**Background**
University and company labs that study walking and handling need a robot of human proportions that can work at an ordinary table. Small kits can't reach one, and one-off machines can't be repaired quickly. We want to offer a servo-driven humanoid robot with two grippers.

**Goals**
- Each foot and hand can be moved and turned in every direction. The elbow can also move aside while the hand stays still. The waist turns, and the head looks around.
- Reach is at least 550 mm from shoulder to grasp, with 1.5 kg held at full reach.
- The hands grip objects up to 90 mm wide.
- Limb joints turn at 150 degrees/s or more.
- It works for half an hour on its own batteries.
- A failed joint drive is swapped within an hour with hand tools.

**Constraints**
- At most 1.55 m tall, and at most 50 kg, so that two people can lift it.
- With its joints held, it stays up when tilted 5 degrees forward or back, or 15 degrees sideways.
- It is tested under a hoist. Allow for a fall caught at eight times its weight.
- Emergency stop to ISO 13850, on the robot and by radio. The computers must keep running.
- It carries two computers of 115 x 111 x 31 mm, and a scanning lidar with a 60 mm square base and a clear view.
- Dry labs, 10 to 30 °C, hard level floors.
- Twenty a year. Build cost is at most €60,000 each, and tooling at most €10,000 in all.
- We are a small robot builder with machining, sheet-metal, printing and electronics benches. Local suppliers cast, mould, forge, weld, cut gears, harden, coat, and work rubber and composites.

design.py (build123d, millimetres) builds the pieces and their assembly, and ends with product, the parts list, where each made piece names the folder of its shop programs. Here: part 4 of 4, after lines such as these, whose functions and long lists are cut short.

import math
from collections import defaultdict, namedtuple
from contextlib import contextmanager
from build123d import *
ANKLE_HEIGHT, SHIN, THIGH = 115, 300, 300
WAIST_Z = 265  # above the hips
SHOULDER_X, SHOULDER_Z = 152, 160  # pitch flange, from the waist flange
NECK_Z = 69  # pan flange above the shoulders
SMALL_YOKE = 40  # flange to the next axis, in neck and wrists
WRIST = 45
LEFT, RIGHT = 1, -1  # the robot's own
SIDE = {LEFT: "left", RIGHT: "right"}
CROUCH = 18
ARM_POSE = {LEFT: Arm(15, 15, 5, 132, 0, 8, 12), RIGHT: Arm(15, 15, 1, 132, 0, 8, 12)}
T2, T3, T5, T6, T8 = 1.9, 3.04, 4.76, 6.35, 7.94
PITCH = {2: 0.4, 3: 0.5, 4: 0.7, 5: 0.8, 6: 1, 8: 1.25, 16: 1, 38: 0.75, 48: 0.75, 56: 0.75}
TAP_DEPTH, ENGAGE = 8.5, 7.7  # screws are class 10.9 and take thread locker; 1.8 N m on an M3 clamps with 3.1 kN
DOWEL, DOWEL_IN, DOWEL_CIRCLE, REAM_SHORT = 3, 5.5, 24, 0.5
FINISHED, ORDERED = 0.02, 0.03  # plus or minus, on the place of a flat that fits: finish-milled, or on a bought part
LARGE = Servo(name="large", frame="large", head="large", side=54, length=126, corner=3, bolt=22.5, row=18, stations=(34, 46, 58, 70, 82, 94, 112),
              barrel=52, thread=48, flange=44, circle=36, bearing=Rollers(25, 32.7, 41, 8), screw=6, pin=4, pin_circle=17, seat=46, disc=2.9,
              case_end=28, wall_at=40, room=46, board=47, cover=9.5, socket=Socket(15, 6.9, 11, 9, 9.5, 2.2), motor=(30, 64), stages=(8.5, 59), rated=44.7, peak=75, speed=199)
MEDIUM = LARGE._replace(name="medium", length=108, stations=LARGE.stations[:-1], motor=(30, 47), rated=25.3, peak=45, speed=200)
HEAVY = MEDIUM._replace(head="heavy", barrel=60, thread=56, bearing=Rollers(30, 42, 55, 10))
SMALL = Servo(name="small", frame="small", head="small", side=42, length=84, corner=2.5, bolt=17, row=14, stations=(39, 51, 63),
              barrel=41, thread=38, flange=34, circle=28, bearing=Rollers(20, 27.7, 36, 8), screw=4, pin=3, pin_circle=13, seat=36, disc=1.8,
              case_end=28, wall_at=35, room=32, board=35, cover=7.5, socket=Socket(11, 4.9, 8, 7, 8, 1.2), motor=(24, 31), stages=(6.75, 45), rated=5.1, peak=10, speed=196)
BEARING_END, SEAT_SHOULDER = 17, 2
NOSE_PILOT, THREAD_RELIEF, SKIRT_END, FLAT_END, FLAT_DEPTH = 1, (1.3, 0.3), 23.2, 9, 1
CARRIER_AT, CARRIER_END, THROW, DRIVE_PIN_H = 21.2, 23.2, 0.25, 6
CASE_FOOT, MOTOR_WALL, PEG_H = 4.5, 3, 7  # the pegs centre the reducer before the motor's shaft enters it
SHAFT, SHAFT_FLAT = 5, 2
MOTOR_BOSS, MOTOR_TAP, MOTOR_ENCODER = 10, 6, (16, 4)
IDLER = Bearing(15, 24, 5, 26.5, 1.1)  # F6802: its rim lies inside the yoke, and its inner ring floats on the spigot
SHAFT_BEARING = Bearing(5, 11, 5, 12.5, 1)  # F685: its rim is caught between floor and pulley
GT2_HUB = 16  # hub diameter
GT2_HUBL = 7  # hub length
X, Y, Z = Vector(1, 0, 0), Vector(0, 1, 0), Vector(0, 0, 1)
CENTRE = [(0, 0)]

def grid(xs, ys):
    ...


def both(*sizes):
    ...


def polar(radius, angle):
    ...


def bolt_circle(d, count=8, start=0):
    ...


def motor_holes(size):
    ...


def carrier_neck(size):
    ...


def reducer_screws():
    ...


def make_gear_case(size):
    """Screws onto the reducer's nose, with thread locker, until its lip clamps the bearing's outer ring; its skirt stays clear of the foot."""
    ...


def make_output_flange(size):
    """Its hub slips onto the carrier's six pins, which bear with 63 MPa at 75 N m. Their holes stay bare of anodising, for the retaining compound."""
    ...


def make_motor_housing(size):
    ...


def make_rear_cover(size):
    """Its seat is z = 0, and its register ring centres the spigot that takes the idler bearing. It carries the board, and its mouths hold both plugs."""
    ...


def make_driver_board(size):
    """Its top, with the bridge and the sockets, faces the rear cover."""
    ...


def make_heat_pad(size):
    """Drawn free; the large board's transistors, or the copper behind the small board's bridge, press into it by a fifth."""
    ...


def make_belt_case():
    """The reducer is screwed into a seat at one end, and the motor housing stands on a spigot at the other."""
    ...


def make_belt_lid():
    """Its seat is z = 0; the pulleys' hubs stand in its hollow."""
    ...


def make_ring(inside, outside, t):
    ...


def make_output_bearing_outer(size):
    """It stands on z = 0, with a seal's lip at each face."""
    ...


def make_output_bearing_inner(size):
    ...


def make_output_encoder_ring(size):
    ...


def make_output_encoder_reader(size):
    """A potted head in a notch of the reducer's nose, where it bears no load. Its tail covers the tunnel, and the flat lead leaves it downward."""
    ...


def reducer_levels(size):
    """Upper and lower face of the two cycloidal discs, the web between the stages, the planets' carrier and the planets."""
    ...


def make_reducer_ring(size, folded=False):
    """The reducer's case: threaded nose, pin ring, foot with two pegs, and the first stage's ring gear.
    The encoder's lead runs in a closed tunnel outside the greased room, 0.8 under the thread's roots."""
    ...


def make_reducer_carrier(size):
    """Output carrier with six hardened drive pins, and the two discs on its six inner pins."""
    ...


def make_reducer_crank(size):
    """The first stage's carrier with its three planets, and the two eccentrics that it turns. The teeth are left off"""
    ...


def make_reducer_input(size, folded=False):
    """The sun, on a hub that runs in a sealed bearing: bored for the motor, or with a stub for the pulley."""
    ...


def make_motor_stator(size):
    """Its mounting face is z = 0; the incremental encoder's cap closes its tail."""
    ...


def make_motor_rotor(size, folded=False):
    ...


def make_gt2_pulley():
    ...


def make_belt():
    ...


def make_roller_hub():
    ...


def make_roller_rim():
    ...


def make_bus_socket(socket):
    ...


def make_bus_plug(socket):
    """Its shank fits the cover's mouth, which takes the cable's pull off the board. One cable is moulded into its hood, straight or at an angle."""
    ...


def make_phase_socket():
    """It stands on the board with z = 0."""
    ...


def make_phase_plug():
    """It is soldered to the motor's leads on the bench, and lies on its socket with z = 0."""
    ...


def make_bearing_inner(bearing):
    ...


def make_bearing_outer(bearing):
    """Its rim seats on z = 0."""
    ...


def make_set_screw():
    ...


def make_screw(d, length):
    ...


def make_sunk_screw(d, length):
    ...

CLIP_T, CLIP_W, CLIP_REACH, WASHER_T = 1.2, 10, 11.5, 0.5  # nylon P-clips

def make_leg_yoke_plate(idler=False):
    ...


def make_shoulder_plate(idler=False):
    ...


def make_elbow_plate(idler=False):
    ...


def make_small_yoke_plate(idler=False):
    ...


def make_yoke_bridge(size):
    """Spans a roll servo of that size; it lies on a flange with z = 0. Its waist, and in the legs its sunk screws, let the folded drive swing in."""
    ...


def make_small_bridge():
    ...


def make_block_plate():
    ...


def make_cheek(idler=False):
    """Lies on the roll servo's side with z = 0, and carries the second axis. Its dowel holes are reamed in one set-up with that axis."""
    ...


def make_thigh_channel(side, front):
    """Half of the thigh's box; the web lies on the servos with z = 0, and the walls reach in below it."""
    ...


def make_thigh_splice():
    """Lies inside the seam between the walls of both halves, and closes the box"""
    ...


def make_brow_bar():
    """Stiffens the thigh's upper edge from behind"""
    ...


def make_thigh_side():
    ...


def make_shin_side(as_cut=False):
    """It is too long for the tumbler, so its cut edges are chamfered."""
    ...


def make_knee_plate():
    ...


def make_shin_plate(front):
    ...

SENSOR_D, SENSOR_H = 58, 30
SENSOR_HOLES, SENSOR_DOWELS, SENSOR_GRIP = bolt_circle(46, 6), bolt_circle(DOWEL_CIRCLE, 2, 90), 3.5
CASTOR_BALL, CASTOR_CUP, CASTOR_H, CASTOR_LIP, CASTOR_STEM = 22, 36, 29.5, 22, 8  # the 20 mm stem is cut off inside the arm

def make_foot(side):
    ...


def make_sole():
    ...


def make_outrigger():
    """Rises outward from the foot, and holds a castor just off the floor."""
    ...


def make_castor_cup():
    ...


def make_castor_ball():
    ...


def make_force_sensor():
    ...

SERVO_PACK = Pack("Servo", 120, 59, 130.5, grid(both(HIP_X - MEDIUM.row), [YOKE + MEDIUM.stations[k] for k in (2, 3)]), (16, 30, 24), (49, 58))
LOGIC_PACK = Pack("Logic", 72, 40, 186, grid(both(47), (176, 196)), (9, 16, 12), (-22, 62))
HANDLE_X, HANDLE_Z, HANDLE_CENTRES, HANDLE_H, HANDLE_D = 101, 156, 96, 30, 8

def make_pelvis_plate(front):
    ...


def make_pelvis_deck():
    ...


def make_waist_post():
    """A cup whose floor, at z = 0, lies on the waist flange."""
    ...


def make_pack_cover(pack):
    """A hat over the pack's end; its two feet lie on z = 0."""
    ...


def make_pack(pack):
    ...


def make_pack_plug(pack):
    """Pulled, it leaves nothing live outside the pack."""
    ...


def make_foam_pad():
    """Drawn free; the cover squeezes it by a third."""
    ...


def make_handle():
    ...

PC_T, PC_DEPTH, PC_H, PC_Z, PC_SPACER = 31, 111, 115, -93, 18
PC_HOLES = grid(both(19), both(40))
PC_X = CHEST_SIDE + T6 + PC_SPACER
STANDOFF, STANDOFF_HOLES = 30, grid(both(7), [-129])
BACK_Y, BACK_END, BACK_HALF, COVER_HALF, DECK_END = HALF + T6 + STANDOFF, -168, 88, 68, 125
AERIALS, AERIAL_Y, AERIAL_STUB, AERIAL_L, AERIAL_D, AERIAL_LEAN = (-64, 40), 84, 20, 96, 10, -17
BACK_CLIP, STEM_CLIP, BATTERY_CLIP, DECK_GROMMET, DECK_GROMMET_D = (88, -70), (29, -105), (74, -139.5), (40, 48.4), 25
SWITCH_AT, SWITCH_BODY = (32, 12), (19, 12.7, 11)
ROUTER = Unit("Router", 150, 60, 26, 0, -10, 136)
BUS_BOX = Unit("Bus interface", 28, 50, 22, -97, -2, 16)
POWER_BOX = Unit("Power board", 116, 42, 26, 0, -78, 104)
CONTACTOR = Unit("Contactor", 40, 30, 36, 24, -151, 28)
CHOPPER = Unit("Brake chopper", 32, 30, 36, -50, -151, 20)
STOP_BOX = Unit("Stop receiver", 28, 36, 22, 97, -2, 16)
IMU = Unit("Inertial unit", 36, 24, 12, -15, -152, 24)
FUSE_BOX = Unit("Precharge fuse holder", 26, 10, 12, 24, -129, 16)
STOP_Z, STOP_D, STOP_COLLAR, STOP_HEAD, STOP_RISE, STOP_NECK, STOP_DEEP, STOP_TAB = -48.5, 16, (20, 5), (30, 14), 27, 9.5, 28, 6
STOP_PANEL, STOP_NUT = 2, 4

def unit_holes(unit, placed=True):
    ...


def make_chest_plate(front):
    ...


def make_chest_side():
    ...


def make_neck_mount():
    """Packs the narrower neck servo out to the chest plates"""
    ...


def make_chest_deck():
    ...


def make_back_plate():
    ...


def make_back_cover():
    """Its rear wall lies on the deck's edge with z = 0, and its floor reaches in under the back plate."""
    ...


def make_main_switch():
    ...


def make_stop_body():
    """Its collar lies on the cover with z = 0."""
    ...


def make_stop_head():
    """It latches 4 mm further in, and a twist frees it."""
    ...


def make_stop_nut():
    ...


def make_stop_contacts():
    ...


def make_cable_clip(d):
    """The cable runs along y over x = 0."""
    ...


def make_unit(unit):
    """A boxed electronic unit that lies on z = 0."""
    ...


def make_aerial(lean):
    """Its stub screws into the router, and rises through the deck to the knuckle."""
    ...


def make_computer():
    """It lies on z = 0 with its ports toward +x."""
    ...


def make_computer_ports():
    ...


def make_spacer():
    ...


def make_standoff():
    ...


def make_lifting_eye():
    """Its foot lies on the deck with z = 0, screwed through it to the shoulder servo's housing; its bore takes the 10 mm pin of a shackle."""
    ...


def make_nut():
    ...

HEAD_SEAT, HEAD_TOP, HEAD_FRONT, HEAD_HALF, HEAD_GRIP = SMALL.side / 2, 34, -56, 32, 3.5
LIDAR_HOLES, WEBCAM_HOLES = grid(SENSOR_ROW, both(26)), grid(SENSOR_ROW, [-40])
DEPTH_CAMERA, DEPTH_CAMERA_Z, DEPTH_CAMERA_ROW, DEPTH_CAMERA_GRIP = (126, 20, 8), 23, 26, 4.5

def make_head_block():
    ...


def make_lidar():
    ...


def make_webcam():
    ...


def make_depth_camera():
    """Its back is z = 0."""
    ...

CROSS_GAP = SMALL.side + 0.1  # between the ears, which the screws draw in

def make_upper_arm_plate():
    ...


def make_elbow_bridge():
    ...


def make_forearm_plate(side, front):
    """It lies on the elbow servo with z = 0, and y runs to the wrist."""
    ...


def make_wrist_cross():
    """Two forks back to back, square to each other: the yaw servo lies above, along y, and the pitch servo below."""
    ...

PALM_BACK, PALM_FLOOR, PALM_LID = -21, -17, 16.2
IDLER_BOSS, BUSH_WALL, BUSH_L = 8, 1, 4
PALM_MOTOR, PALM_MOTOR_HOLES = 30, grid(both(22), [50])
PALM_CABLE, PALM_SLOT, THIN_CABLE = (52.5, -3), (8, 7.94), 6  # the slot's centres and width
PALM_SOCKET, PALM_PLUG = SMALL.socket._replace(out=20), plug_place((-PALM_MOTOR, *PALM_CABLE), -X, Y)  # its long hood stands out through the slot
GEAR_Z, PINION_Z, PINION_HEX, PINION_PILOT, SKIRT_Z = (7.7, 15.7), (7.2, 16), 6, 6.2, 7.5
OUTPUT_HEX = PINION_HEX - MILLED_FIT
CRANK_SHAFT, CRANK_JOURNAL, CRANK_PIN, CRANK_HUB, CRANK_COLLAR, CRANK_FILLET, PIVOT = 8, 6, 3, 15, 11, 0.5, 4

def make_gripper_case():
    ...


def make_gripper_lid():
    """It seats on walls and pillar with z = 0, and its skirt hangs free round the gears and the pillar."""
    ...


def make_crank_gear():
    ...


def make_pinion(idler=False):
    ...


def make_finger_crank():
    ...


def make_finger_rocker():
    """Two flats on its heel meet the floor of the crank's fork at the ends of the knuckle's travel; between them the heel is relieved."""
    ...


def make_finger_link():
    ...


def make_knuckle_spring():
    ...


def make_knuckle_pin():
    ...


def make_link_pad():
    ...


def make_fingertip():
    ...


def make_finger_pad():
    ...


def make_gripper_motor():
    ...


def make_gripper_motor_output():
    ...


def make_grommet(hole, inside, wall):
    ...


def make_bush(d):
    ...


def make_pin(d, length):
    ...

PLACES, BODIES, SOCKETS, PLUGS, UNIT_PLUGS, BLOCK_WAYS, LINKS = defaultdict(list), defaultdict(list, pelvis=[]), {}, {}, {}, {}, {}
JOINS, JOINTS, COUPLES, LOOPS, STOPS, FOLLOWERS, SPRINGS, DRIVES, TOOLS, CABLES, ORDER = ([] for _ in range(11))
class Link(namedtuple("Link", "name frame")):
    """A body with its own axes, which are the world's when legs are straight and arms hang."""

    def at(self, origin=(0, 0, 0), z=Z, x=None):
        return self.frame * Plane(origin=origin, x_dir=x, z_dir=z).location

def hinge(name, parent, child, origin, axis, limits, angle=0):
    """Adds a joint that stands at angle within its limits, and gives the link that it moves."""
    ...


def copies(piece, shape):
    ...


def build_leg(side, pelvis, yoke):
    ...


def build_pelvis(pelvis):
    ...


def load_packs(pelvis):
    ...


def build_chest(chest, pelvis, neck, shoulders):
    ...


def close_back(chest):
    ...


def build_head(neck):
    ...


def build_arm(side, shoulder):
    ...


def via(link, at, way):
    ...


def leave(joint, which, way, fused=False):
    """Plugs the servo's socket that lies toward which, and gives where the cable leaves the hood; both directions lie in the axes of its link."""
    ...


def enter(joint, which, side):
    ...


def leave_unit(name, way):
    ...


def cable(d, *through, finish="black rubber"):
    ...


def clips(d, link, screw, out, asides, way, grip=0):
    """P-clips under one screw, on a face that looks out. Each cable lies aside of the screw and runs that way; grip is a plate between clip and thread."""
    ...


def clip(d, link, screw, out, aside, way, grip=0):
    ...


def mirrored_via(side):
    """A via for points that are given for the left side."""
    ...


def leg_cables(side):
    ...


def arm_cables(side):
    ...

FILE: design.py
def trunk_cables():
    ports, plate, rear, edge = PC_DEPTH / 2, BACK_Y + T6, BACK_Y + T6 + POWER_BOX.depth, POWER_BOX.width / 2
    under = POWER_BOX.z - POWER_BOX.height / 2
    cable(THIN_CABLE, leave_unit("trunk", (-0.5, -1, 0.7)), enter("waist", -X, Y - Z * 0.3))
    cable(THIN_CABLE, leave("waist", X, Z - Y * 0.4), via("chest", (17, 17, -36), (0.8, -1, 0.7)), enter("neck pan", Y, -Z))
    cable(THIN_CABLE, leave("neck pan", -Y, Z), via("chest", (28, 0, 26), (0.1, 0.7, 1)), via("chest", (23, 39, 40), Y), via("neck", (16, 100, -38), (0.1, 0, 1)),
          enter("neck tilt", -Z, Y))  # 240 mm, of which full pan and tilt take 200
    x, y = DECK_GROMMET
    cable(THIN_CABLE, via("head", (30, 14, 46), X), via("neck", (82, 91, 15), (0.5, 0, -1)), *[via("chest", (x - 3, y + 2.5, z), -Z) for z in (36, 24)],
          via("chest", (24, 51, -13), (-0.7, 0.7, -1)), via("chest", (18, plate, -22), Y))  # lidar's Ethernet, to the router
    cable(4, via("head", (30, 4, 46), X), via("neck", (81, 82, 26), (0.3, -0.2, -1)), *[via("chest", (x - 3, y - 3, z), -Z) for z in (36, 24)],
          via("chest", (14, 45, -12), (-0.4, 0.1, -1)), via("chest", (9, 54, -50), (0, 0.4, -1)), via("chest", (8, plate, -61), Y))  # and its 12 V, from the power board
    for k, start in zip(both(2), (via("head", (56, HEAD_FRONT, DEPTH_CAMERA_Z), Y), via("head", (40, -31, 50), Y))):  # cameras
        pair = {link: Link(link, LINKS[link].at(Y * k)) for link in ("neck", "chest")}
        cable(3.5, start, via(pair["neck"], (83, 67, 0), (-0.2, -0.2, -1)), via(pair["chest"], (x + 3, y, 36), -Z), via(pair["chest"], (x + 3, y, 24), -Z),
              via(pair["chest"], (52, 53, -1), (1, 0, -0.5)), via(pair["chest"], (66, 44, PC_Z + PC_H / 2), -Z))

    # servo battery: two cores of 25 mm2, in bows of 360 and 335 mm from the plug's clamp to the clips; the waist's full turn takes 290
    (x, y), top = SERVO_PACK.plug_at, SERVO_PACK.z + SERVO_PACK.height / 2 + SERVO_PACK.plug[2]
    plus, minus = clips(10, "chest", Vector(BATTERY_CLIP[0], plate, BATTERY_CLIP[1]), Y, (-Z, Z), -X)
    cable(10, via("pelvis", (x, y + 7, top), Z), via("pelvis", (48, 78, 212), (-0.1, 1, 0.9)), via("chest", (92, 188, -192), (1, 0.4, 0.7)), via("chest", (143, 144, -141), (0, -1, 0.4)), plus,
          via("chest", (CONTACTOR.x + CONTACTOR.width / 2, plate + 7, CONTACTOR.z), -X))
    cable(10, via("pelvis", (x, y - 7, top), Z), via("pelvis", (47, 68, 220), (0.1, 1, 0.8)), via("chest", (100, 173, -171), (1, 0.2, 0.8)), via("chest", (135, 135, -126), (-0.1, -1, 0.3)), minus,
          via("chest", (48, 78, -121), (-1, 0, 0.8)), via("chest", (37, plate + 9, under), Z))
    cable(10, via("chest", (CONTACTOR.x - CONTACTOR.width / 2, 84, CONTACTOR.z), -X), via("chest", (-21, 84, -138), (-0.7, 0, 1)), via("chest", (-27, 84, under), Z), finish="dark red plastic")
    cable(THIN_CABLE, via("chest", (CHOPPER.x, 84, under), -Z), via("chest", (CHOPPER.x, 84, CHOPPER.z + CHOPPER.height / 2), -Z))
    cable(THIN_CABLE, via("pelvis", Vector(*LOGIC_PACK.plug_at, LOGIC_PACK.z + LOGIC_PACK.height / 2 + LOGIC_PACK.plug[2] / 2) - X * LOGIC_PACK.plug[0] / 2, -X),
          via("pelvis", (-53, 81, 211), (-0.3, 1, -0.2)), via("chest", (-99, 148, -203), (-0.5, 0, 1)), via("chest", (-97, 88, -164), (0.7, -1, 0.4)),
          clip(THIN_CABLE, "chest", Vector(-BATTERY_CLIP[0], plate, BATTERY_CLIP[1]), Y, -X, Z), via("chest", (-edge, 90, -93), X))  # logic battery: a bow of 235 mm, of which a full turn takes 195

    for side in SIDE:
        on = mirrored_via(side)
        cable(4, on("chest", (edge, 78, -84), (1, 0, 0)), on("chest", (73, ports, -84), (0, -1, 0)))  # computer's supply
        cable(4, on("chest", (70, ports, -60), (0, 1, 0)), on("chest", (70, 76, ROUTER.z - ROUTER.height / 2), (0, 0, 1)))  # Ethernet
    x, z = SWITCH_AT
    cable(4, via("chest", (x, 113, z - 2.4), -Z), via("chest", (x, 113, -66), -Z), via("chest", (x, rear, -84), -Y))  # main switch, out and back
    tabs, bottom = DECK_END + T2 - STOP_DEEP - 1.6, STOP_BOX.z - STOP_BOX.height / 2
    cable(3, via("chest", (edge, 88, -68), X), via("chest", (102, 84, bottom), Z))  # 12 V to the stop receiver
    cable(3, via("chest", (90, 86, bottom), -Z), via("chest", (64, tabs, STOP_Z + 4.4), -X), via("chest", (7, tabs, STOP_Z + 4.4), -X))  # on through its contact to the button
    cable(3, via("chest", (-7, tabs, STOP_Z + 4.4), -X), via("chest", (-24, 106, -67), (0.2, 0.1, -1)), via("chest", (14, 98, CONTACTOR.z + CONTACTOR.height / 2), -Z))  # and to the coil
    for x in (8, 15, 22):  # the mirror contact's pair, the coil's plus on to the precharge relay, and the coil's return
        cable(3, via("chest", (x, 90, CONTACTOR.z + CONTACTOR.height / 2), Z), via("chest", (x, 90, under), Z))
    cable(3, via("chest", (39, 101, CONTACTOR.z + CONTACTOR.height / 2), Z), via("chest", (34, 88, -111), (-0.4, -1, 0)),
          via("chest", (FUSE_BOX.x + 6, plate + 6, FUSE_BOX.z + FUSE_BOX.height / 2), -Z), finish="dark red plastic")  # precharge: from the contactor's battery stud to the fuse
    cable(3, via("chest", (FUSE_BOX.x - 6, plate + 6, FUSE_BOX.z + FUSE_BOX.height / 2), Z), via("chest", (FUSE_BOX.x - 6, plate + 6, under), Z), finish="dark red plastic")  # and on
    bottom = BUS_BOX.z - BUS_BOX.height / 2
    cable(THIN_CABLE, via("chest", (-92, 85, bottom), -Z), via("chest", (-edge, 88, -66), X))  # RS-485 pairs
    cable(4, via("chest", (-72, ports, -72), Y), via("chest", (-83, 80, -69), (-1, 0.7, 0.8)), via("chest", (-103, 77, bottom), Z))  # bus interface
    cable(3, via("chest", (-44, rear, -70), Y), via("chest", (-44, 114, -48), (0, 0, 1)), via("chest", (-44, rear, -26), -Y))  # router
    cable(3, via("chest", (-28, 57, IMU.z + IMU.height / 2), Z), via("chest", (-PC_X, 50, -120), -X))  # inertial unit


def build_robot():
    pelvis = LINKS["pelvis"] = Link("pelvis", Pos(0, 0, ANKLE_HEIGHT + (SHIN + THIGH) * math.cos(math.radians(CROUCH))))
    chest = hinge("waist", pelvis, "chest", (0, 0, WAIST_Z + SHOULDER_Z), Z, (-90, 90))
    neck = hinge("neck pan", chest, "neck", (0, 0, NECK_Z + SMALL_YOKE), Z, (-90, 90))
    shoulders = {side: hinge(f"{name} shoulder pitch", chest, f"{name} shoulder", side * X * SHOULDER_X, -X, (-150, 150), ARM_POSE[side].pitch) for side, name in SIDE.items()}
    build_chest(chest, pelvis, neck, shoulders)
    for side, yoke in build_pelvis(pelvis).items():
        build_leg(side, pelvis, yoke)
    build_head(neck)
    for side, shoulder in shoulders.items():
        build_arm(side, shoulder)
        leg_cables(side)
        arm_cables(side)
    trunk_cables()
    close_back(chest)
    load_packs(pelvis)


# ---------------------------------------------------------------- parts list
BLACK = "#1d1c22 anodised aluminium"


def made(names, material="aluminium 6061-T6", finish=BLACK):
    return {name: {"folder": name.lower().replace(" ", "_"), "material": material, "finish": finish} for name in names}


def bought(name, material, finish, grams, threads=()):
    return {"bought": name, "material": material, "finish": finish, "grams": grams, **({"threads": list(threads)} if threads else {})}


def threads(points, z0, z1, d=3, male=False):
    return [{"male": male, "d": d, "pitch": PITCH[d], "from": [x, y, z0], "to": [x, y, z1]} for x, y in points]


def servo_parts():
    parts = {}
    for size, grams in ((LARGE, (29, 21, 72, 80, 15, 3)), (HEAVY, (71, 49, 78, 84, 15, 3)), (SMALL, (23, 17, 36, 36, 9, 2))):
        bearing = f"crossed roller bearing {size.bearing.bore} x {size.bearing.outside} x {size.bearing.width}, sealed on both sides"
        reducer = f"cycloidal reducer, {size.side} mm flange, planetary stage {size.stages[0]}:1 and cycloidal stage {size.stages[1]}:1, sealed input"
        encoder = f"absolute magnetic ring encoder, bore {carrier_neck(size)}, potted head with flat lead"
        nose = threads(CENTRE, -BEARING_END - NOSE_PILOT - 0.3, CASE_FOOT - size.case_end, size.thread, male=True)
        case = f"Gear case {size.head}"
        parts |= {
            case: {**made([case])[case], "threads": threads(CENTRE, -SKIRT_END, -BEARING_END - NOSE_PILOT - THREAD_RELIEF[0], size.thread)},
            **made([f"Output flange {size.head}"], "aluminium 7075-T6"),
            f"Output bearing outer {size.head}": bought(bearing, "bearing steel", "ground steel", grams[0]),
            f"Output bearing inner {size.head}": bought(bearing, "bearing steel", "ground steel", grams[1]),
            f"Reducer ring {size.head}": bought(reducer, "aluminium", BLACK, grams[2], nose),  # its needles and its ring gear are hardened steel
            f"Reducer carrier {size.head}": bought(reducer, "bearing steel", "ground steel", grams[3], threads(CENTRE, -BEARING_END, -CARRIER_END, size.screw)),
            f"Reducer crank {size.frame}": bought(reducer, "bearing steel", "ground steel", grams[4]),
            f"Reducer input {size.frame}": bought(reducer, "bearing steel", "ground steel", grams[5]),
            f"Encoder reader {size.head}": bought(encoder, "PA6-GF30", "black plastic", 0.5),
            f"Encoder ring {size.head}": bought(encoder, "steel", "blackened steel", 3),
        }
    for size, motor, grams in ((LARGE, "brushless motor 30 x 64, 24 V 200 W", (225, 65)), (MEDIUM, "brushless motor 30 x 47, 24 V 100 W", (160, 45)), (SMALL, "coreless DC motor 24 x 31, 24 V 20 W", (52, 16))):
        parts[f"Motor stator {size.name}"] = bought(f"{motor}, with encoder and thermistor", "steel", "steel", grams[0], threads(motor_holes(size), 0, -MOTOR_TAP))
        parts[f"Motor rotor {size.name}"] = bought(f"{motor}, with encoder and thermistor", "steel", "nickel", grams[1])
    ring = parts["Reducer ring large"]
    parts["Reducer ring folded"] = {**ring, "threads": ring["threads"] + threads(reducer_screws(), -LARGE.wall_at, reducer_levels(LARGE)[-1][1] - 0.2)}
    return parts | {"Reducer input folded": {**parts["Reducer input large"], "grams": 6}, "Motor rotor folded": parts["Motor rotor large"]}  # both ordered with long shafts


def unit_part(unit, name, grams, more=()):
    return {unit.name: bought(name, "aluminium", "black paint", grams, [*threads(unit_holes(unit, placed=False), 0, TAP_DEPTH), *more])}


def parts_list():
    socket_z, top = AERIAL_Y - BACK_Y - T6, ROUTER.height / 2
    aerial_sockets = [{"male": False, "d": 5, "pitch": PITCH[5], "from": [-x, top, socket_z], "to": [-x, top - 6, socket_z]} for x in AERIALS]
    aerial = bought("Wi-Fi rod aerial with knuckle", "ABS", "#55535c plastic", 14, threads(CENTRE, 0, -5, 5, male=True))
    computer, castor = "mini computer 115 x 111 x 31, 19 V 30 W", "ball castor 22, stem M8, steel ball, 120 kg"
    plug, small_plug = (f"latching power and RS-485 connector, 4 pole, {amps} A, {2 * amps} A peak, with strain relief" for amps in (30, 10))
    servo_pack = "hard-case lithium battery pack 22.2 V 22 Ah, with 150 A fuse, protection, thermistor and latching plug"
    logic_pack = "hard-case lithium battery pack 18.5 V 11 Ah, with 10 A fuse, protection, thermistor and latching plug"
    button = "emergency stop button 16 mm, 30 mm head, twist release, 2 NC"
    gripper = "geared servo actuator 24 V 10 W with encoder, RS-485 driver and latching plug, 1181:1"
    sensor = "six-axis force and torque sensor 58 x 30, with amplifier and latching plug"
    power = "power distribution unit 200 A, fused branches with latching plugs, precharge relay, contactor monitor, 12 V converter"
    phases = "keyed motor connector MR30, 3 pole, upright, 15 A, 30 A peak"
    return {
        **made([f"{piece} {size}" for piece in ("Rear cover", "Motor housing") for size in ("large", "small")]),
        **made(["Motor housing medium", "Belt case", "Belt lid", "Leg drive plate", "Leg idler plate", "Block plate", "Drive cheek", "Idler cheek",
                "Thigh side", "Thigh splice", "Brow bar", "Knee plate", "Shin side", "Shin front", "Shin rear", "Foot left", "Foot right", "Outrigger",
                "Pelvis front", "Pelvis rear", "Pelvis deck", "Waist post", "Chest front", "Chest rear", "Chest side", "Chest deck", "Neck mount", "Back plate",
                "Small bridge", "Small drive plate", "Small idler plate", "Head block", "Shoulder drive plate", "Shoulder idler plate",
                "Upper arm plate", "Elbow bridge", "Elbow drive plate", "Elbow idler plate", "Gripper case", "Gripper lid", "Fingertip"]),
        **made(["Leg bridge", "Shoulder bridge", "Lifting eye", "Wrist cross", "Finger crank", "Finger rocker", "Finger link"], "aluminium 7075-T6"),
        **made([f"{limb} {face} {name}" for limb in ("Thigh", "Forearm") for face in ("front", "rear") for name in SIDE.values()], "aluminium 5052-H32"),
        **made(["Servo battery cover", "Logic battery cover", "Back cover"], "aluminium 5052-H32"),
        **made(["Crank gear", "Pinion", "Idler pinion"], "alloy steel 42CrMo4", "blackened steel"),
        **made(["Knuckle spring"], "spring steel", "blackened steel"),
        **made(["Sole", "Finger pad", "Link pad"], "rubber NBR", "black rubber"),
        **made(["Driver board large", "Driver board small"], "FR4", "green"),
        **servo_parts(),
        "Bus socket": bought(plug, "PA6-GF30", "white plastic", 2.5),
        "Bus plug": bought(plug, "PA6-GF30", "black plastic", 4),
        "Fused plug": bought(f"{plug}, 10 A fuse in the hood", "PA6-GF30", "black plastic", 4),
        "Small socket": bought(small_plug, "PA6-GF30", "white plastic", 0.8),
        "Small plug": bought(small_plug, "PA6-GF30", "black plastic", 2),
        "Heat pad": bought("self-adhesive thermal pad, 2 thick, insulating, 3 W/mK", "silicone", "grey rubber", 1.2),
        "Heat pad small": bought("self-adhesive thermal pad, 1 thick, insulating, 3 W/mK", "silicone", "grey rubber", 0.2),
        "Phase socket": bought(phases, "PA6", "yellow plastic", 1),
        "Phase plug": bought(phases, "PA6", "yellow plastic", 1),
        "Pulley": bought("timing pulley GT2, 20 teeth, 6 mm belt, bore 5", "aluminium", "aluminium", 6,
                         [{"male": False, "d": 3, "pitch": PITCH[3], "from": [*polar(SHAFT / 2, turn), GT2_HUBL / 2], "to": [*polar(GT2_HUB / 2, turn), GT2_HUBL / 2]} for turn in (0, 90)]),
        "Belt": bought("timing belt GT2, 6 wide, endless, 280 long", "rubber", "black rubber", 3),
        **{f"Roller {part}": bought("belt tension roller 13 x 7, ball bearing, bore 4, with collar", "bearing steel", "steel", grams) for part, grams in (("hub", 1.9), ("rim", 4.5))},
        **{f"{piece} bearing {ring}": bought(f"flanged ball bearing {name}, shielded", "bearing steel", "ground steel", grams)
           for piece, name, grams in (("Idler", "F6802, 15 x 24 x 5", 4), ("Shaft", "F685, 5 x 11 x 5", 1)) for ring in ("inner", "outer")},
        "Force sensor": bought(sensor, "stainless steel", "blackened steel", 500,
                               threads(SENSOR_HOLES, 0, TAP_DEPTH) + threads(bolt_circle(LARGE.circle), SENSOR_H, SENSOR_H - TAP_DEPTH)),
        "Force sensor plug": bought(sensor, "PA6-GF30", "black plastic", 2),
        "Castor cup": bought(castor, "steel", "zinc steel", 110, threads(CENTRE, 0, CASTOR_STEM, 8, male=True)),
        "Castor ball": bought(castor, "bearing steel", "steel", 44),
        "Servo battery": bought(servo_pack, "ABS", "black plastic", 2530),
        "Servo battery plug": bought(servo_pack, "PA6-GF30", "black plastic", 30),
        "Logic battery": bought(logic_pack, "ABS", "black plastic", 1080),
        "Logic battery plug": bought(logic_pack, "PA6-GF30", "black plastic", 4),
        "Handle": bought("bow handle 96 mm centres, tapped M3", "steel", "#8a8a92 chrome", 55, threads(grid([0], both(HANDLE_CENTRES / 2)), 0, TAP_DEPTH)),
        "Computer": bought(computer, "aluminium", "#d8d8de paint", 520, threads(PC_HOLES, 0, TAP_DEPTH)),
        "Computer ports": bought(computer, "ABS", "black plastic", 3),
        **unit_part(ROUTER, "wireless router 12 V 8 W", 260, aerial_sockets),
        **unit_part(BUS_BOX, "eight-channel USB to RS-485 interface", 45),
        **unit_part(POWER_BOX, power, 200),
        "Branch plug": bought(power, "PA6-GF30", "black plastic", 4),
        "Trunk plug": bought(power, "PA6-GF30", "black plastic", 2),
        **unit_part(FUSE_BOX, "chassis fuse holder with a slow 5 A fuse, 32 V", 6),
        **unit_part(CONTACTOR, "DC contactor 200 A, normally open, 12 V coil, with mirror contact", 160),
        **unit_part(CHOPPER, "brake chopper 27 V 30 A with resistor, 1 kJ a stop", 80),
        "Stop button body": bought(button, "PA6", "yellow plastic", 5, threads(CENTRE, -STOP_NECK, -0.5, STOP_D, male=True)),
        "Stop button head": bought(button, "PA6", "red plastic", 6),
        "Stop button nut": bought(button, "PA6", "grey plastic", 1.5, threads(CENTRE, -STOP_PANEL - STOP_NUT, -STOP_PANEL, STOP_D)),
        "Stop button contacts": bought(button, "PA6", "grey plastic", 5),
        **unit_part(STOP_BOX, "wireless emergency stop receiver 12 V", 30),
        **unit_part(IMU, "inertial measurement unit, USB", 18),
        "Aerial leaning": aerial, "Aerial upright": {**aerial, "bought": "Wi-Fi rod aerial with knuckle, set upright"},
        "Spacer": bought("aluminium round spacer M3 x 18, plain, outside 6", "aluminium", "aluminium", 1),
        "Standoff": bought("hexagon standoff M3 x 30, male and female", "steel", "nickel", 6, threads(CENTRE, 0, -6, male=True) + threads(CENTRE, STANDOFF, STANDOFF - 10)),
        "Knuckle pin": bought("clevis pin 4 x 20 with head, ISO 2341 A, hardened", "hardened steel, 60 HRC", "blackened steel", 2.2),
        "Main switch": {"bought": "SWITCH rocker"},
        "Foam pad": bought("self-adhesive foam pad 60 x 30 x 3", "foam", "black rubber", 1),
        **{f"Cable clip {d}": bought(f"nylon P-clip {d} mm, 10 wide, M3, black", "PA6", "black plastic", 0.7) for d in (6, 7, 8, 10)},
        **{f"Bush {d}": bought(f"wrapped PTFE bush {d} x {d + 2 * BUSH_WALL} x {BUSH_L}", "steel", "blackened steel", 0.8) for d in (CRANK_JOURNAL, CRANK_SHAFT)},
        **{f"Pin {d}x{length}": bought(f"hardened dowel pin {d} m6 x {length}, steel, ISO 8734", "hardened steel, 60 HRC", "blackened steel", round(0.0062 * d * d * length, 1))
           for d, length in ((DOWEL, 10), (CRANK_PIN, 14), (PIVOT, 20), (PIVOT, 40))},
        "Lidar": bought("scanning lidar 270 degrees, 30 m, 12 V 8 W", "PC", "black plastic", 210, threads(LIDAR_HOLES, 0, TAP_DEPTH)),
        "Webcam": bought("USB camera 1080p", "ABS", "#1c1d2c plastic", 80, threads(WEBCAM_HOLES, 0, TAP_DEPTH)),
        "Depth camera": bought("USB depth camera", "aluminium", "#222a26 paint", 35),
        "Deck grommet": bought("rubber grommet, bore 19, for a 25 mm hole in a 6.35 mm wall", "rubber", "black rubber", 2.5),
        "Gripper motor": bought(gripper, "aluminium", "steel", 130, threads(PALM_MOTOR_HOLES, PALM_FLOOR, PALM_FLOOR + TAP_DEPTH)),
        "Gripper motor output": bought(gripper, "steel", "steel", 6),
        "Gripper plug": bought(gripper, "PA6-GF30", "black plastic", 3),
        **{name: {"bought": f"{standard} {name.split()[-1]}", "finish": "zinc steel"} for name in PLACES for kind, standard in
           (("Screw ", "ISO4762"), ("Sunk screw ", "ISO10642"), ("Set screw ", "ISO4026"), ("Nut ", "ISO4032"), ("Washer ", "ISO7089")) if name.startswith(kind)},
    }


def close_sizes():
    """What is held closer than ISO 2768-mK."""
    def flats(points, band):
        return {"general": "ISO 2768-mK", "features": [{"at": list(p), "place": band} for p in points]}

    return {
        "Wrist cross": flats([p for half in both(CROSS_GAP / 2) for p in ((half, 0, WRIST / 2), (0, half, -WRIST / 2))], FINISHED),
        "Motor housing small": flats([(0, y, -SMALL.stations[1]) for y in both(SMALL.side / 2)], FINISHED),
        "Gripper motor output": flats([(*p, sum(PINION_Z) / 2) for p in bolt_circle(OUTPUT_HEX, 6, 30)], ORDERED),
    }


def on_both_sides(**moves):
    return {f"{name} {joint.replace('_', ' ')}": value for joint, value in moves.items() for name in SIDE.values()}


if __name__ == "__main__":
    build_robot()
    assembly = Compound(children=[
        *copies("Aerial leaning", make_aerial(AERIAL_LEAN)),  # Aerial leaning
        *copies("Aerial upright", make_aerial(0)),  # Aerial upright
        *copies("Back cover", make_back_cover()),  # Back cover
        *copies("Back plate", make_back_plate()),  # Back plate
        *copies("Belt", make_belt()),  # Belt
        *copies("Belt case", make_belt_case()),  # Belt case
        *copies("Belt lid", make_belt_lid()),  # Belt lid
        *copies("Block plate", make_block_plate()),  # Block plate
        *copies("Brake chopper", make_unit(CHOPPER)),  # Brake chopper
        *copies("Branch plug", make_bus_plug(LARGE.socket)),  # Branch plug
        *copies("Brow bar", make_brow_bar()),  # Brow bar
        *copies("Bus interface", make_unit(BUS_BOX)),  # Bus interface
        *copies("Bus plug", make_bus_plug(LARGE.socket)),  # Bus plug
        *copies("Bus socket", make_bus_socket(LARGE.socket)),  # Bus socket
        *copies("Bush 6", make_bush(CRANK_JOURNAL)),  # Bush 6
        *copies("Bush 8", make_bush(CRANK_SHAFT)),  # Bush 8
        *copies("Cable clip 6", make_cable_clip(6)),  # Cable clip 6
        *copies("Cable clip 7", make_cable_clip(7)),  # Cable clip 7
        *copies("Cable clip 8", make_cable_clip(8)),  # Cable clip 8
        *copies("Cable clip 10", make_cable_clip(10)),  # Cable clip 10
        *copies("Castor ball", make_castor_ball()),  # Castor ball
        *copies("Castor cup", make_castor_cup()),  # Castor cup
        *copies("Chest deck", make_chest_deck()),  # Chest deck
        *copies("Chest front", make_chest_plate(front=True)),  # Chest front
        *copies("Chest rear", make_chest_plate(front=False)),  # Chest rear
        *copies("Chest side", make_chest_side()),  # Chest side
        *copies("Computer", make_computer()),  # Computer
        *copies("Computer ports", make_computer_ports()),  # Computer ports
        *copies("Contactor", make_unit(CONTACTOR)),  # Contactor
        *copies("Crank gear", make_crank_gear()),  # Crank gear
        *copies("Deck grommet", make_grommet(DECK_GROMMET_D, 19, T6)),  # Deck grommet
        *copies("Depth camera", make_depth_camera()),  # Depth camera
        *copies("Drive cheek", make_cheek()),  # Drive cheek
        *copies("Driver board large", make_driver_board(LARGE)),  # Driver board large
        *copies("Driver board small", make_driver_board(SMALL)),  # Driver board small
        *copies("Elbow bridge", make_elbow_bridge()),  # Elbow bridge
        *copies("Elbow drive plate", make_elbow_plate()),  # Elbow drive plate
        *copies("Elbow idler plate", make_elbow_plate(idler=True)),  # Elbow idler plate
        *copies("Encoder reader heavy", make_output_encoder_reader(HEAVY)),  # Encoder reader heavy
        *copies("Encoder reader large", make_output_encoder_reader(LARGE)),  # Encoder reader large
        *copies("Encoder reader small", make_output_encoder_reader(SMALL)),  # Encoder reader small
        *copies("Encoder ring heavy", make_output_encoder_ring(HEAVY)),  # Encoder ring heavy
        *copies("Encoder ring large", make_output_encoder_ring(LARGE)),  # Encoder ring large
        *copies("Encoder ring small", make_output_encoder_ring(SMALL)),  # Encoder ring small
        *copies("Finger crank", make_finger_crank()),  # Finger crank
        *copies("Finger link", make_finger_link()),  # Finger link
        *copies("Finger pad", make_finger_pad()),  # Finger pad
        *copies("Finger rocker", make_finger_rocker()),  # Finger rocker
        *copies("Fingertip", make_fingertip()),  # Fingertip
        *copies("Foam pad", make_foam_pad()),  # Foam pad
        *copies("Foot left", make_foot(LEFT)),  # Foot left
        *copies("Foot right", make_foot(RIGHT)),  # Foot right
        *copies("Force sensor", make_force_sensor()),  # Force sensor
        *copies("Force sensor plug", make_bus_plug(SMALL.socket)),  # Force sensor plug
        *copies("Forearm front left", make_forearm_plate(LEFT, front=True)),  # Forearm front left
        *copies("Forearm front right", make_forearm_plate(RIGHT, front=True)),  # Forearm front right
        *copies("Forearm rear left", make_forearm_plate(LEFT, front=False)),  # Forearm rear left
        *copies("Forearm rear right", make_forearm_plate(RIGHT, front=False)),  # Forearm rear right
        *copies("Fused plug", make_bus_plug(LARGE.socket)),  # Fused plug
        *copies("Gear case heavy", make_gear_case(HEAVY)),  # Gear case heavy
        *copies("Gear case large", make_gear_case(LARGE)),  # Gear case large
        *copies("Gear case small", make_gear_case(SMALL)),  # Gear case small
        *copies("Gripper case", make_gripper_case()),  # Gripper case
        *copies("Gripper lid", make_gripper_lid()),  # Gripper lid
        *copies("Gripper motor", make_gripper_motor()),  # Gripper motor
        *copies("Gripper motor output", make_gripper_motor_output()),  # Gripper motor output
        *copies("Gripper plug", make_bus_plug(PALM_SOCKET)),  # Gripper plug
        *copies("Handle", make_handle()),  # Handle
        *copies("Head block", make_head_block()),  # Head block
        *copies("Heat pad", make_heat_pad(LARGE)),  # Heat pad
        *copies("Heat pad small", make_heat_pad(SMALL)),  # Heat pad small
        *copies("Idler bearing inner", make_bearing_inner(IDLER)),  # Idler bearing inner
        *copies("Idler bearing outer", make_bearing_outer(IDLER)),  # Idler bearing outer
        *copies("Idler cheek", make_cheek(idler=True)),  # Idler cheek
        *copies("Idler pinion", make_pinion(idler=True)),  # Idler pinion
        *copies("Inertial unit", make_unit(IMU)),  # Inertial unit
        *copies("Knee plate", make_knee_plate()),  # Knee plate
        *copies("Knuckle pin", make_knuckle_pin()),  # Knuckle pin
        *copies("Knuckle spring", make_knuckle_spring()),  # Knuckle spring
        *copies("Leg bridge", make_yoke_bridge(LARGE)),  # Leg bridge
        *copies("Leg drive plate", make_leg_yoke_plate()),  # Leg drive plate
        *copies("Leg idler plate", make_leg_yoke_plate(idler=True)),  # Leg idler plate
        *copies("Lidar", make_lidar()),  # Lidar
        *copies("Lifting eye", make_lifting_eye()),  # Lifting eye
        *copies("Link pad", make_link_pad()),  # Link pad
        *copies("Logic battery", make_pack(LOGIC_PACK)),  # Logic battery
        *copies("Logic battery cover", make_pack_cover(LOGIC_PACK)),  # Logic battery cover
        *copies("Logic battery plug", make_pack_plug(LOGIC_PACK)),  # Logic battery plug
        *copies("Main switch", make_main_switch()),  # Main switch
        *copies("Motor housing large", make_motor_housing(LARGE)),  # Motor housing large
        *copies("Motor housing medium", make_motor_housing(MEDIUM)),  # Motor housing medium
        *copies("Motor housing small", make_motor_housing(SMALL)),  # Motor housing small
        *copies("Motor rotor folded", make_motor_rotor(LARGE, folded=True)),  # Motor rotor folded
        *copies("Motor rotor large", make_motor_rotor(LARGE)),  # Motor rotor large
        *copies("Motor rotor medium", make_motor_rotor(MEDIUM)),  # Motor rotor medium
        *copies("Motor rotor small", make_motor_rotor(SMALL)),  # Motor rotor small
        *copies("Motor stator large", make_motor_stator(LARGE)),  # Motor stator large
        *copies("Motor stator medium", make_motor_stator(MEDIUM)),  # Motor stator medium
        *copies("Motor stator small", make_motor_stator(SMALL)),  # Motor stator small
        *copies("Neck mount", make_neck_mount()),  # Neck mount
        *copies("Output bearing inner heavy", make_output_bearing_inner(HEAVY)),  # Output bearing inner heavy
        *copies("Output bearing inner large", make_output_bearing_inner(LARGE)),  # Output bearing inner large
        *copies("Output bearing inner small", make_output_bearing_inner(SMALL)),  # Output bearing inner small
        *copies("Output bearing outer heavy", make_output_bearing_outer(HEAVY)),  # Output bearing outer heavy
        *copies("Output bearing outer large", make_output_bearing_outer(LARGE)),  # Output bearing outer large
        *copies("Output bearing outer small", make_output_bearing_outer(SMALL)),  # Output bearing outer small
        *copies("Output flange heavy", make_output_flange(HEAVY)),  # Output flange heavy
        *copies("Output flange large", make_output_flange(LARGE)),  # Output flange large
        *copies("Output flange small", make_output_flange(SMALL)),  # Output flange small
        *copies("Outrigger", make_outrigger()),  # Outrigger
        *copies("Pelvis deck", make_pelvis_deck()),  # Pelvis deck
        *copies("Pelvis front", make_pelvis_plate(front=True)),  # Pelvis front
        *copies("Pelvis rear", make_pelvis_plate(front=False)),  # Pelvis rear
        *copies("Phase plug", make_phase_plug()),  # Phase plug
        *copies("Phase socket", make_phase_socket()),  # Phase socket
        *copies("Pinion", make_pinion()),  # Pinion
        *copies("Power board", make_unit(POWER_BOX)),  # Power board
        *copies("Precharge fuse holder", make_unit(FUSE_BOX)),  # Precharge fuse holder
        *copies("Pulley", make_gt2_pulley()),  # Pulley
        *copies("Rear cover large", make_rear_cover(LARGE)),  # Rear cover large
        *copies("Rear cover small", make_rear_cover(SMALL)),  # Rear cover small
        *copies("Reducer carrier heavy", make_reducer_carrier(HEAVY)),  # Reducer carrier heavy
        *copies("Reducer carrier large", make_reducer_carrier(LARGE)),  # Reducer carrier large
        *copies("Reducer carrier small", make_reducer_carrier(SMALL)),  # Reducer carrier small
        *copies("Reducer crank large", make_reducer_crank(LARGE)),  # Reducer crank large
        *copies("Reducer crank small", make_reducer_crank(SMALL)),  # Reducer crank small
        *copies("Reducer input folded", make_reducer_input(LARGE, folded=True)),  # Reducer input folded
        *copies("Reducer input large", make_reducer_input(LARGE)),  # Reducer input large
        *copies("Reducer input small", make_reducer_input(SMALL)),  # Reducer input small
        *copies("Reducer ring folded", make_reducer_ring(LARGE, folded=True)),  # Reducer ring folded
        *copies("Reducer ring heavy", make_reducer_ring(HEAVY)),  # Reducer ring heavy
        *copies("Reducer ring large", make_reducer_ring(LARGE)),  # Reducer ring large
        *copies("Reducer ring small", make_reducer_ring(SMALL)),  # Reducer ring small
        *copies("Roller hub", make_roller_hub()),  # Roller hub
        *copies("Roller rim", make_roller_rim()),  # Roller rim
        *copies("Router", make_unit(ROUTER)),  # Router
        *copies("Servo battery", make_pack(SERVO_PACK)),  # Servo battery
        *copies("Servo battery cover", make_pack_cover(SERVO_PACK)),  # Servo battery cover
        *copies("Servo battery plug", make_pack_plug(SERVO_PACK)),  # Servo battery plug
        *copies("Shaft bearing inner", make_bearing_inner(SHAFT_BEARING)),  # Shaft bearing inner
        *copies("Shaft bearing outer", make_bearing_outer(SHAFT_BEARING)),  # Shaft bearing outer
        *copies("Shin front", make_shin_plate(front=True)),  # Shin front
        *copies("Shin rear", make_shin_plate(front=False)),  # Shin rear
        *copies("Shin side", make_shin_side()),  # Shin side
        *copies("Shoulder bridge", make_yoke_bridge(MEDIUM)),  # Shoulder bridge
        *copies("Shoulder drive plate", make_shoulder_plate()),  # Shoulder drive plate
        *copies("Shoulder idler plate", make_shoulder_plate(idler=True)),  # Shoulder idler plate
        *copies("Small bridge", make_small_bridge()),  # Small bridge
        *copies("Small drive plate", make_small_yoke_plate()),  # Small drive plate
        *copies("Small idler plate", make_small_yoke_plate(idler=True)),  # Small idler plate
        *copies("Small plug", make_bus_plug(SMALL.socket)),  # Small plug
        *copies("Small socket", make_bus_socket(SMALL.socket)),  # Small socket
        *copies("Sole", make_sole()),  # Sole
        *copies("Spacer", make_spacer()),  # Spacer
        *copies("Standoff", make_standoff()),  # Standoff
        *copies("Stop button body", make_stop_body()),  # Stop button body
        *copies("Stop button contacts", make_stop_contacts()),  # Stop button contacts
        *copies("Stop button head", make_stop_head()),  # Stop button head
        *copies("Stop button nut", make_stop_nut()),  # Stop button nut
        *copies("Stop receiver", make_unit(STOP_BOX)),  # Stop receiver

        *copies("Thigh front left", make_thigh_channel(LEFT, front=True)),  # Thigh front left
        *copies("Thigh front right", make_thigh_channel(RIGHT, front=True)),  # Thigh front right
        *copies("Thigh rear left", make_thigh_channel(LEFT, front=False)),  # Thigh rear left
        *copies("Thigh rear right", make_thigh_channel(RIGHT, front=False)),  # Thigh rear right
        *copies("Thigh side", make_thigh_side()),  # Thigh side
        *copies("Thigh splice", make_thigh_splice()),  # Thigh splice
        *copies("Trunk plug", make_bus_plug(SMALL.socket)),  # Trunk plug
        *copies("Upper arm plate", make_upper_arm_plate()),  # Upper arm plate
        *copies("Waist post", make_waist_post()),  # Waist post
        *copies("Webcam", make_webcam()),  # Webcam
        *copies("Wrist cross", make_wrist_cross()),  # Wrist cross
        *copies("Nut M4", make_nut()),  # Nut M4
        *copies("Pin 3x10", make_pin(3, 10)),  # Pin 3x10
        *copies("Pin 3x14", make_pin(3, 14)),  # Pin 3x14
        *copies("Pin 4x20", make_pin(4, 20)),  # Pin 4x20
        *copies("Pin 4x40", make_pin(4, 40)),  # Pin 4x40
        *copies("Screw M2x6", make_screw(2, 6)),  # Screw M2x6
        *copies("Screw M3x6", make_screw(3, 6)),  # Screw M3x6
        *copies("Screw M3x8", make_screw(3, 8)),  # Screw M3x8
        *copies("Screw M3x10", make_screw(3, 10)),  # Screw M3x10
        *copies("Screw M3x12", make_screw(3, 12)),  # Screw M3x12
        *copies("Screw M3x14", make_screw(3, 14)),  # Screw M3x14
        *copies("Screw M3x20", make_screw(3, 20)),  # Screw M3x20
        *copies("Screw M3x30", make_screw(3, 30)),  # Screw M3x30
        *copies("Screw M4x16", make_screw(4, 16)),  # Screw M4x16
        *copies("Screw M4x20", make_screw(4, 20)),  # Screw M4x20
        *copies("Screw M6x20", make_screw(6, 20)),  # Screw M6x20
        *copies("Set screw M3x5", make_set_screw()),  # Set screw M3x5
        *copies("Sunk screw M3x8", make_sunk_screw(3, 8)),  # Sunk screw M3x8
        *copies("Sunk screw M3x10", make_sunk_screw(3, 10)),  # Sunk screw M3x10
        *copies("Sunk screw M3x12", make_sunk_screw(3, 12)),  # Sunk screw M3x12
        *copies("Sunk screw M3x14", make_sunk_screw(3, 14)),  # Sunk screw M3x14
        *copies("Sunk screw M3x30", make_sunk_screw(3, 30)),  # Sunk screw M3x30
        *copies("Washer M3", make_ring(3.2, 7, WASHER_T)),  # Washer M3
    ])

    product = {
        "name": "Servo-driven research humanoid with two grippers",
        "yearly": 20,
        "pieces": parts_list(),
        "bodies": BODIES,
        "joins": JOINS,
        "joints": JOINTS,
        "loops": LOOPS,
        "couples": COUPLES,
        "stops": STOPS,
        "followers": FOLLOWERS,
        "springs": SPRINGS,
        "drives": DRIVES,
        "tools": TOOLS,
        "tolerances": close_sizes(),
        "balances": True,  # without power it hangs from its lifting eyes
        # Servo rail: 22.2 V from the servo battery, by its 150 A fuse, its plug, two cores of 25 mm2 and the 200 A contactor to seven fused branches of the power board.
        #   Precharge: a lead from the contactor's battery stud runs by a slow 5 A fuse to a relay and 2.2 ohm in the power board, and fills the drivers' 3.1 mF (11.5 A at first, 7 ms).
        #     The board closes the coil's return only once the rail is within 1 V of that lead, so the contactor closes on 40 A; it gives up after 0.1 s.
        #   Each branch is one sleeve with two power cores and an RS-485 pair. It enters each servo by one socket and leaves by the other.
        #   Six branches have 30 A fuses, cores of 2.5 mm2 in silicone and plugs for 30 A, 60 A at the peak. With all their motors at rated, and at peak, torque they draw:
        #     each hip (yaw, roll, pitch) 24 and 41 A; each lower leg (knee, ankle pitch and roll, force sensor) 28 and 47 A;
        #     each arm (shoulder pitch and roll, arm twist, elbow, forearm twist, wrist yaw and pitch, gripper) 27 and 50 A.
        #   The trunk (waist, neck pan and tilt) draws 8.5 and 16 A behind a 10 A fuse. Its cores are 1 mm2, as are those behind the 10 A fused plugs of elbows and ankles.
        #   The motion computer keeps the sum under 150 A.
        #   In each servo the driver board feeds the motor by a keyed plug (9.3, 5.5 or 1.5 A; 15.6, 9.8 or 2.9 A at the peak), reads both encoders and the motor's thermistor
        #   by two inner leads, and measures the rail's voltage and the current, driving and braking.
        #   Braking energy goes to the battery; once the contactor is open, the chopper holds the rail to 27 V, helped by a suppressor on each board.
        # Logic rail: 18.5 V from the logic battery, 6 A, through the power board and the main switch to both computers and the 12 V converter.
        # 12 V rail: 2 A from the power board's converter, by a lead each, to router (0.7 A), lidar (0.7 A) and stop receiver, and through that to the coils (0.4 A).
        # 5 V by USB: the motion computer feeds bus interface and inertial unit, the perception computer both cameras.
        # Stop: the button on the back and the wireless receiver lie in series with the coils of contactor and precharge relay; either cuts every drive and leaves the computers running.
        #   The power board compares that chain with the contactor's mirror contact. It reports a welded contact on the eighth RS-485 pair,
        #   and the motion computer then turns every bridge off and refuses a restart.
        #   There are no brakes, so it is run on a slack tether from its lifting eyes. After a stop the drivers brake the limb motors
        #   within their peak current, fed by what the sinking joints generate.
        "cables": CABLES,
        "order": ORDER,
        "show": [
            {"move": {"waist": 30, "neck pan": 20, "neck tilt": 30, **on_both_sides(shoulder_pitch=25, shoulder_roll=-5, arm_twist=15, elbow=-80, wrist_yaw=-10, gripper=50)}, "seconds": 1.4},
            {"move": on_both_sides(forearm_twist=80, wrist_pitch=20, gripper=-77), "seconds": 1},
            {"move": {"waist": -30, "neck pan": -25, "neck tilt": 0, **on_both_sides(shoulder_pitch=45, shoulder_roll=15, elbow=-55)}, "seconds": 1.3},
            {"move": {"left hip yaw": 12, "left hip roll": 6, "left hip pitch": 28, "left knee": 50, "left ankle pitch": 22, "left ankle roll": -6}, "seconds": 0.7},
            {"move": on_both_sides(hip_yaw=0, hip_roll=0, hip_pitch=0, knee=0, ankle_pitch=0, ankle_roll=0), "seconds": 0.6},
            {"move": {"right hip yaw": 12, "right hip roll": 6, "right hip pitch": 28, "right knee": 50, "right ankle pitch": 22, "right ankle roll": -6}, "seconds": 0.7},
            {"move": {drive["joint"]: 0 for drive in DRIVES}, "seconds": 1.3},
        ],
        "spec": {"grams": 43000, "volts": 22.2},
    }
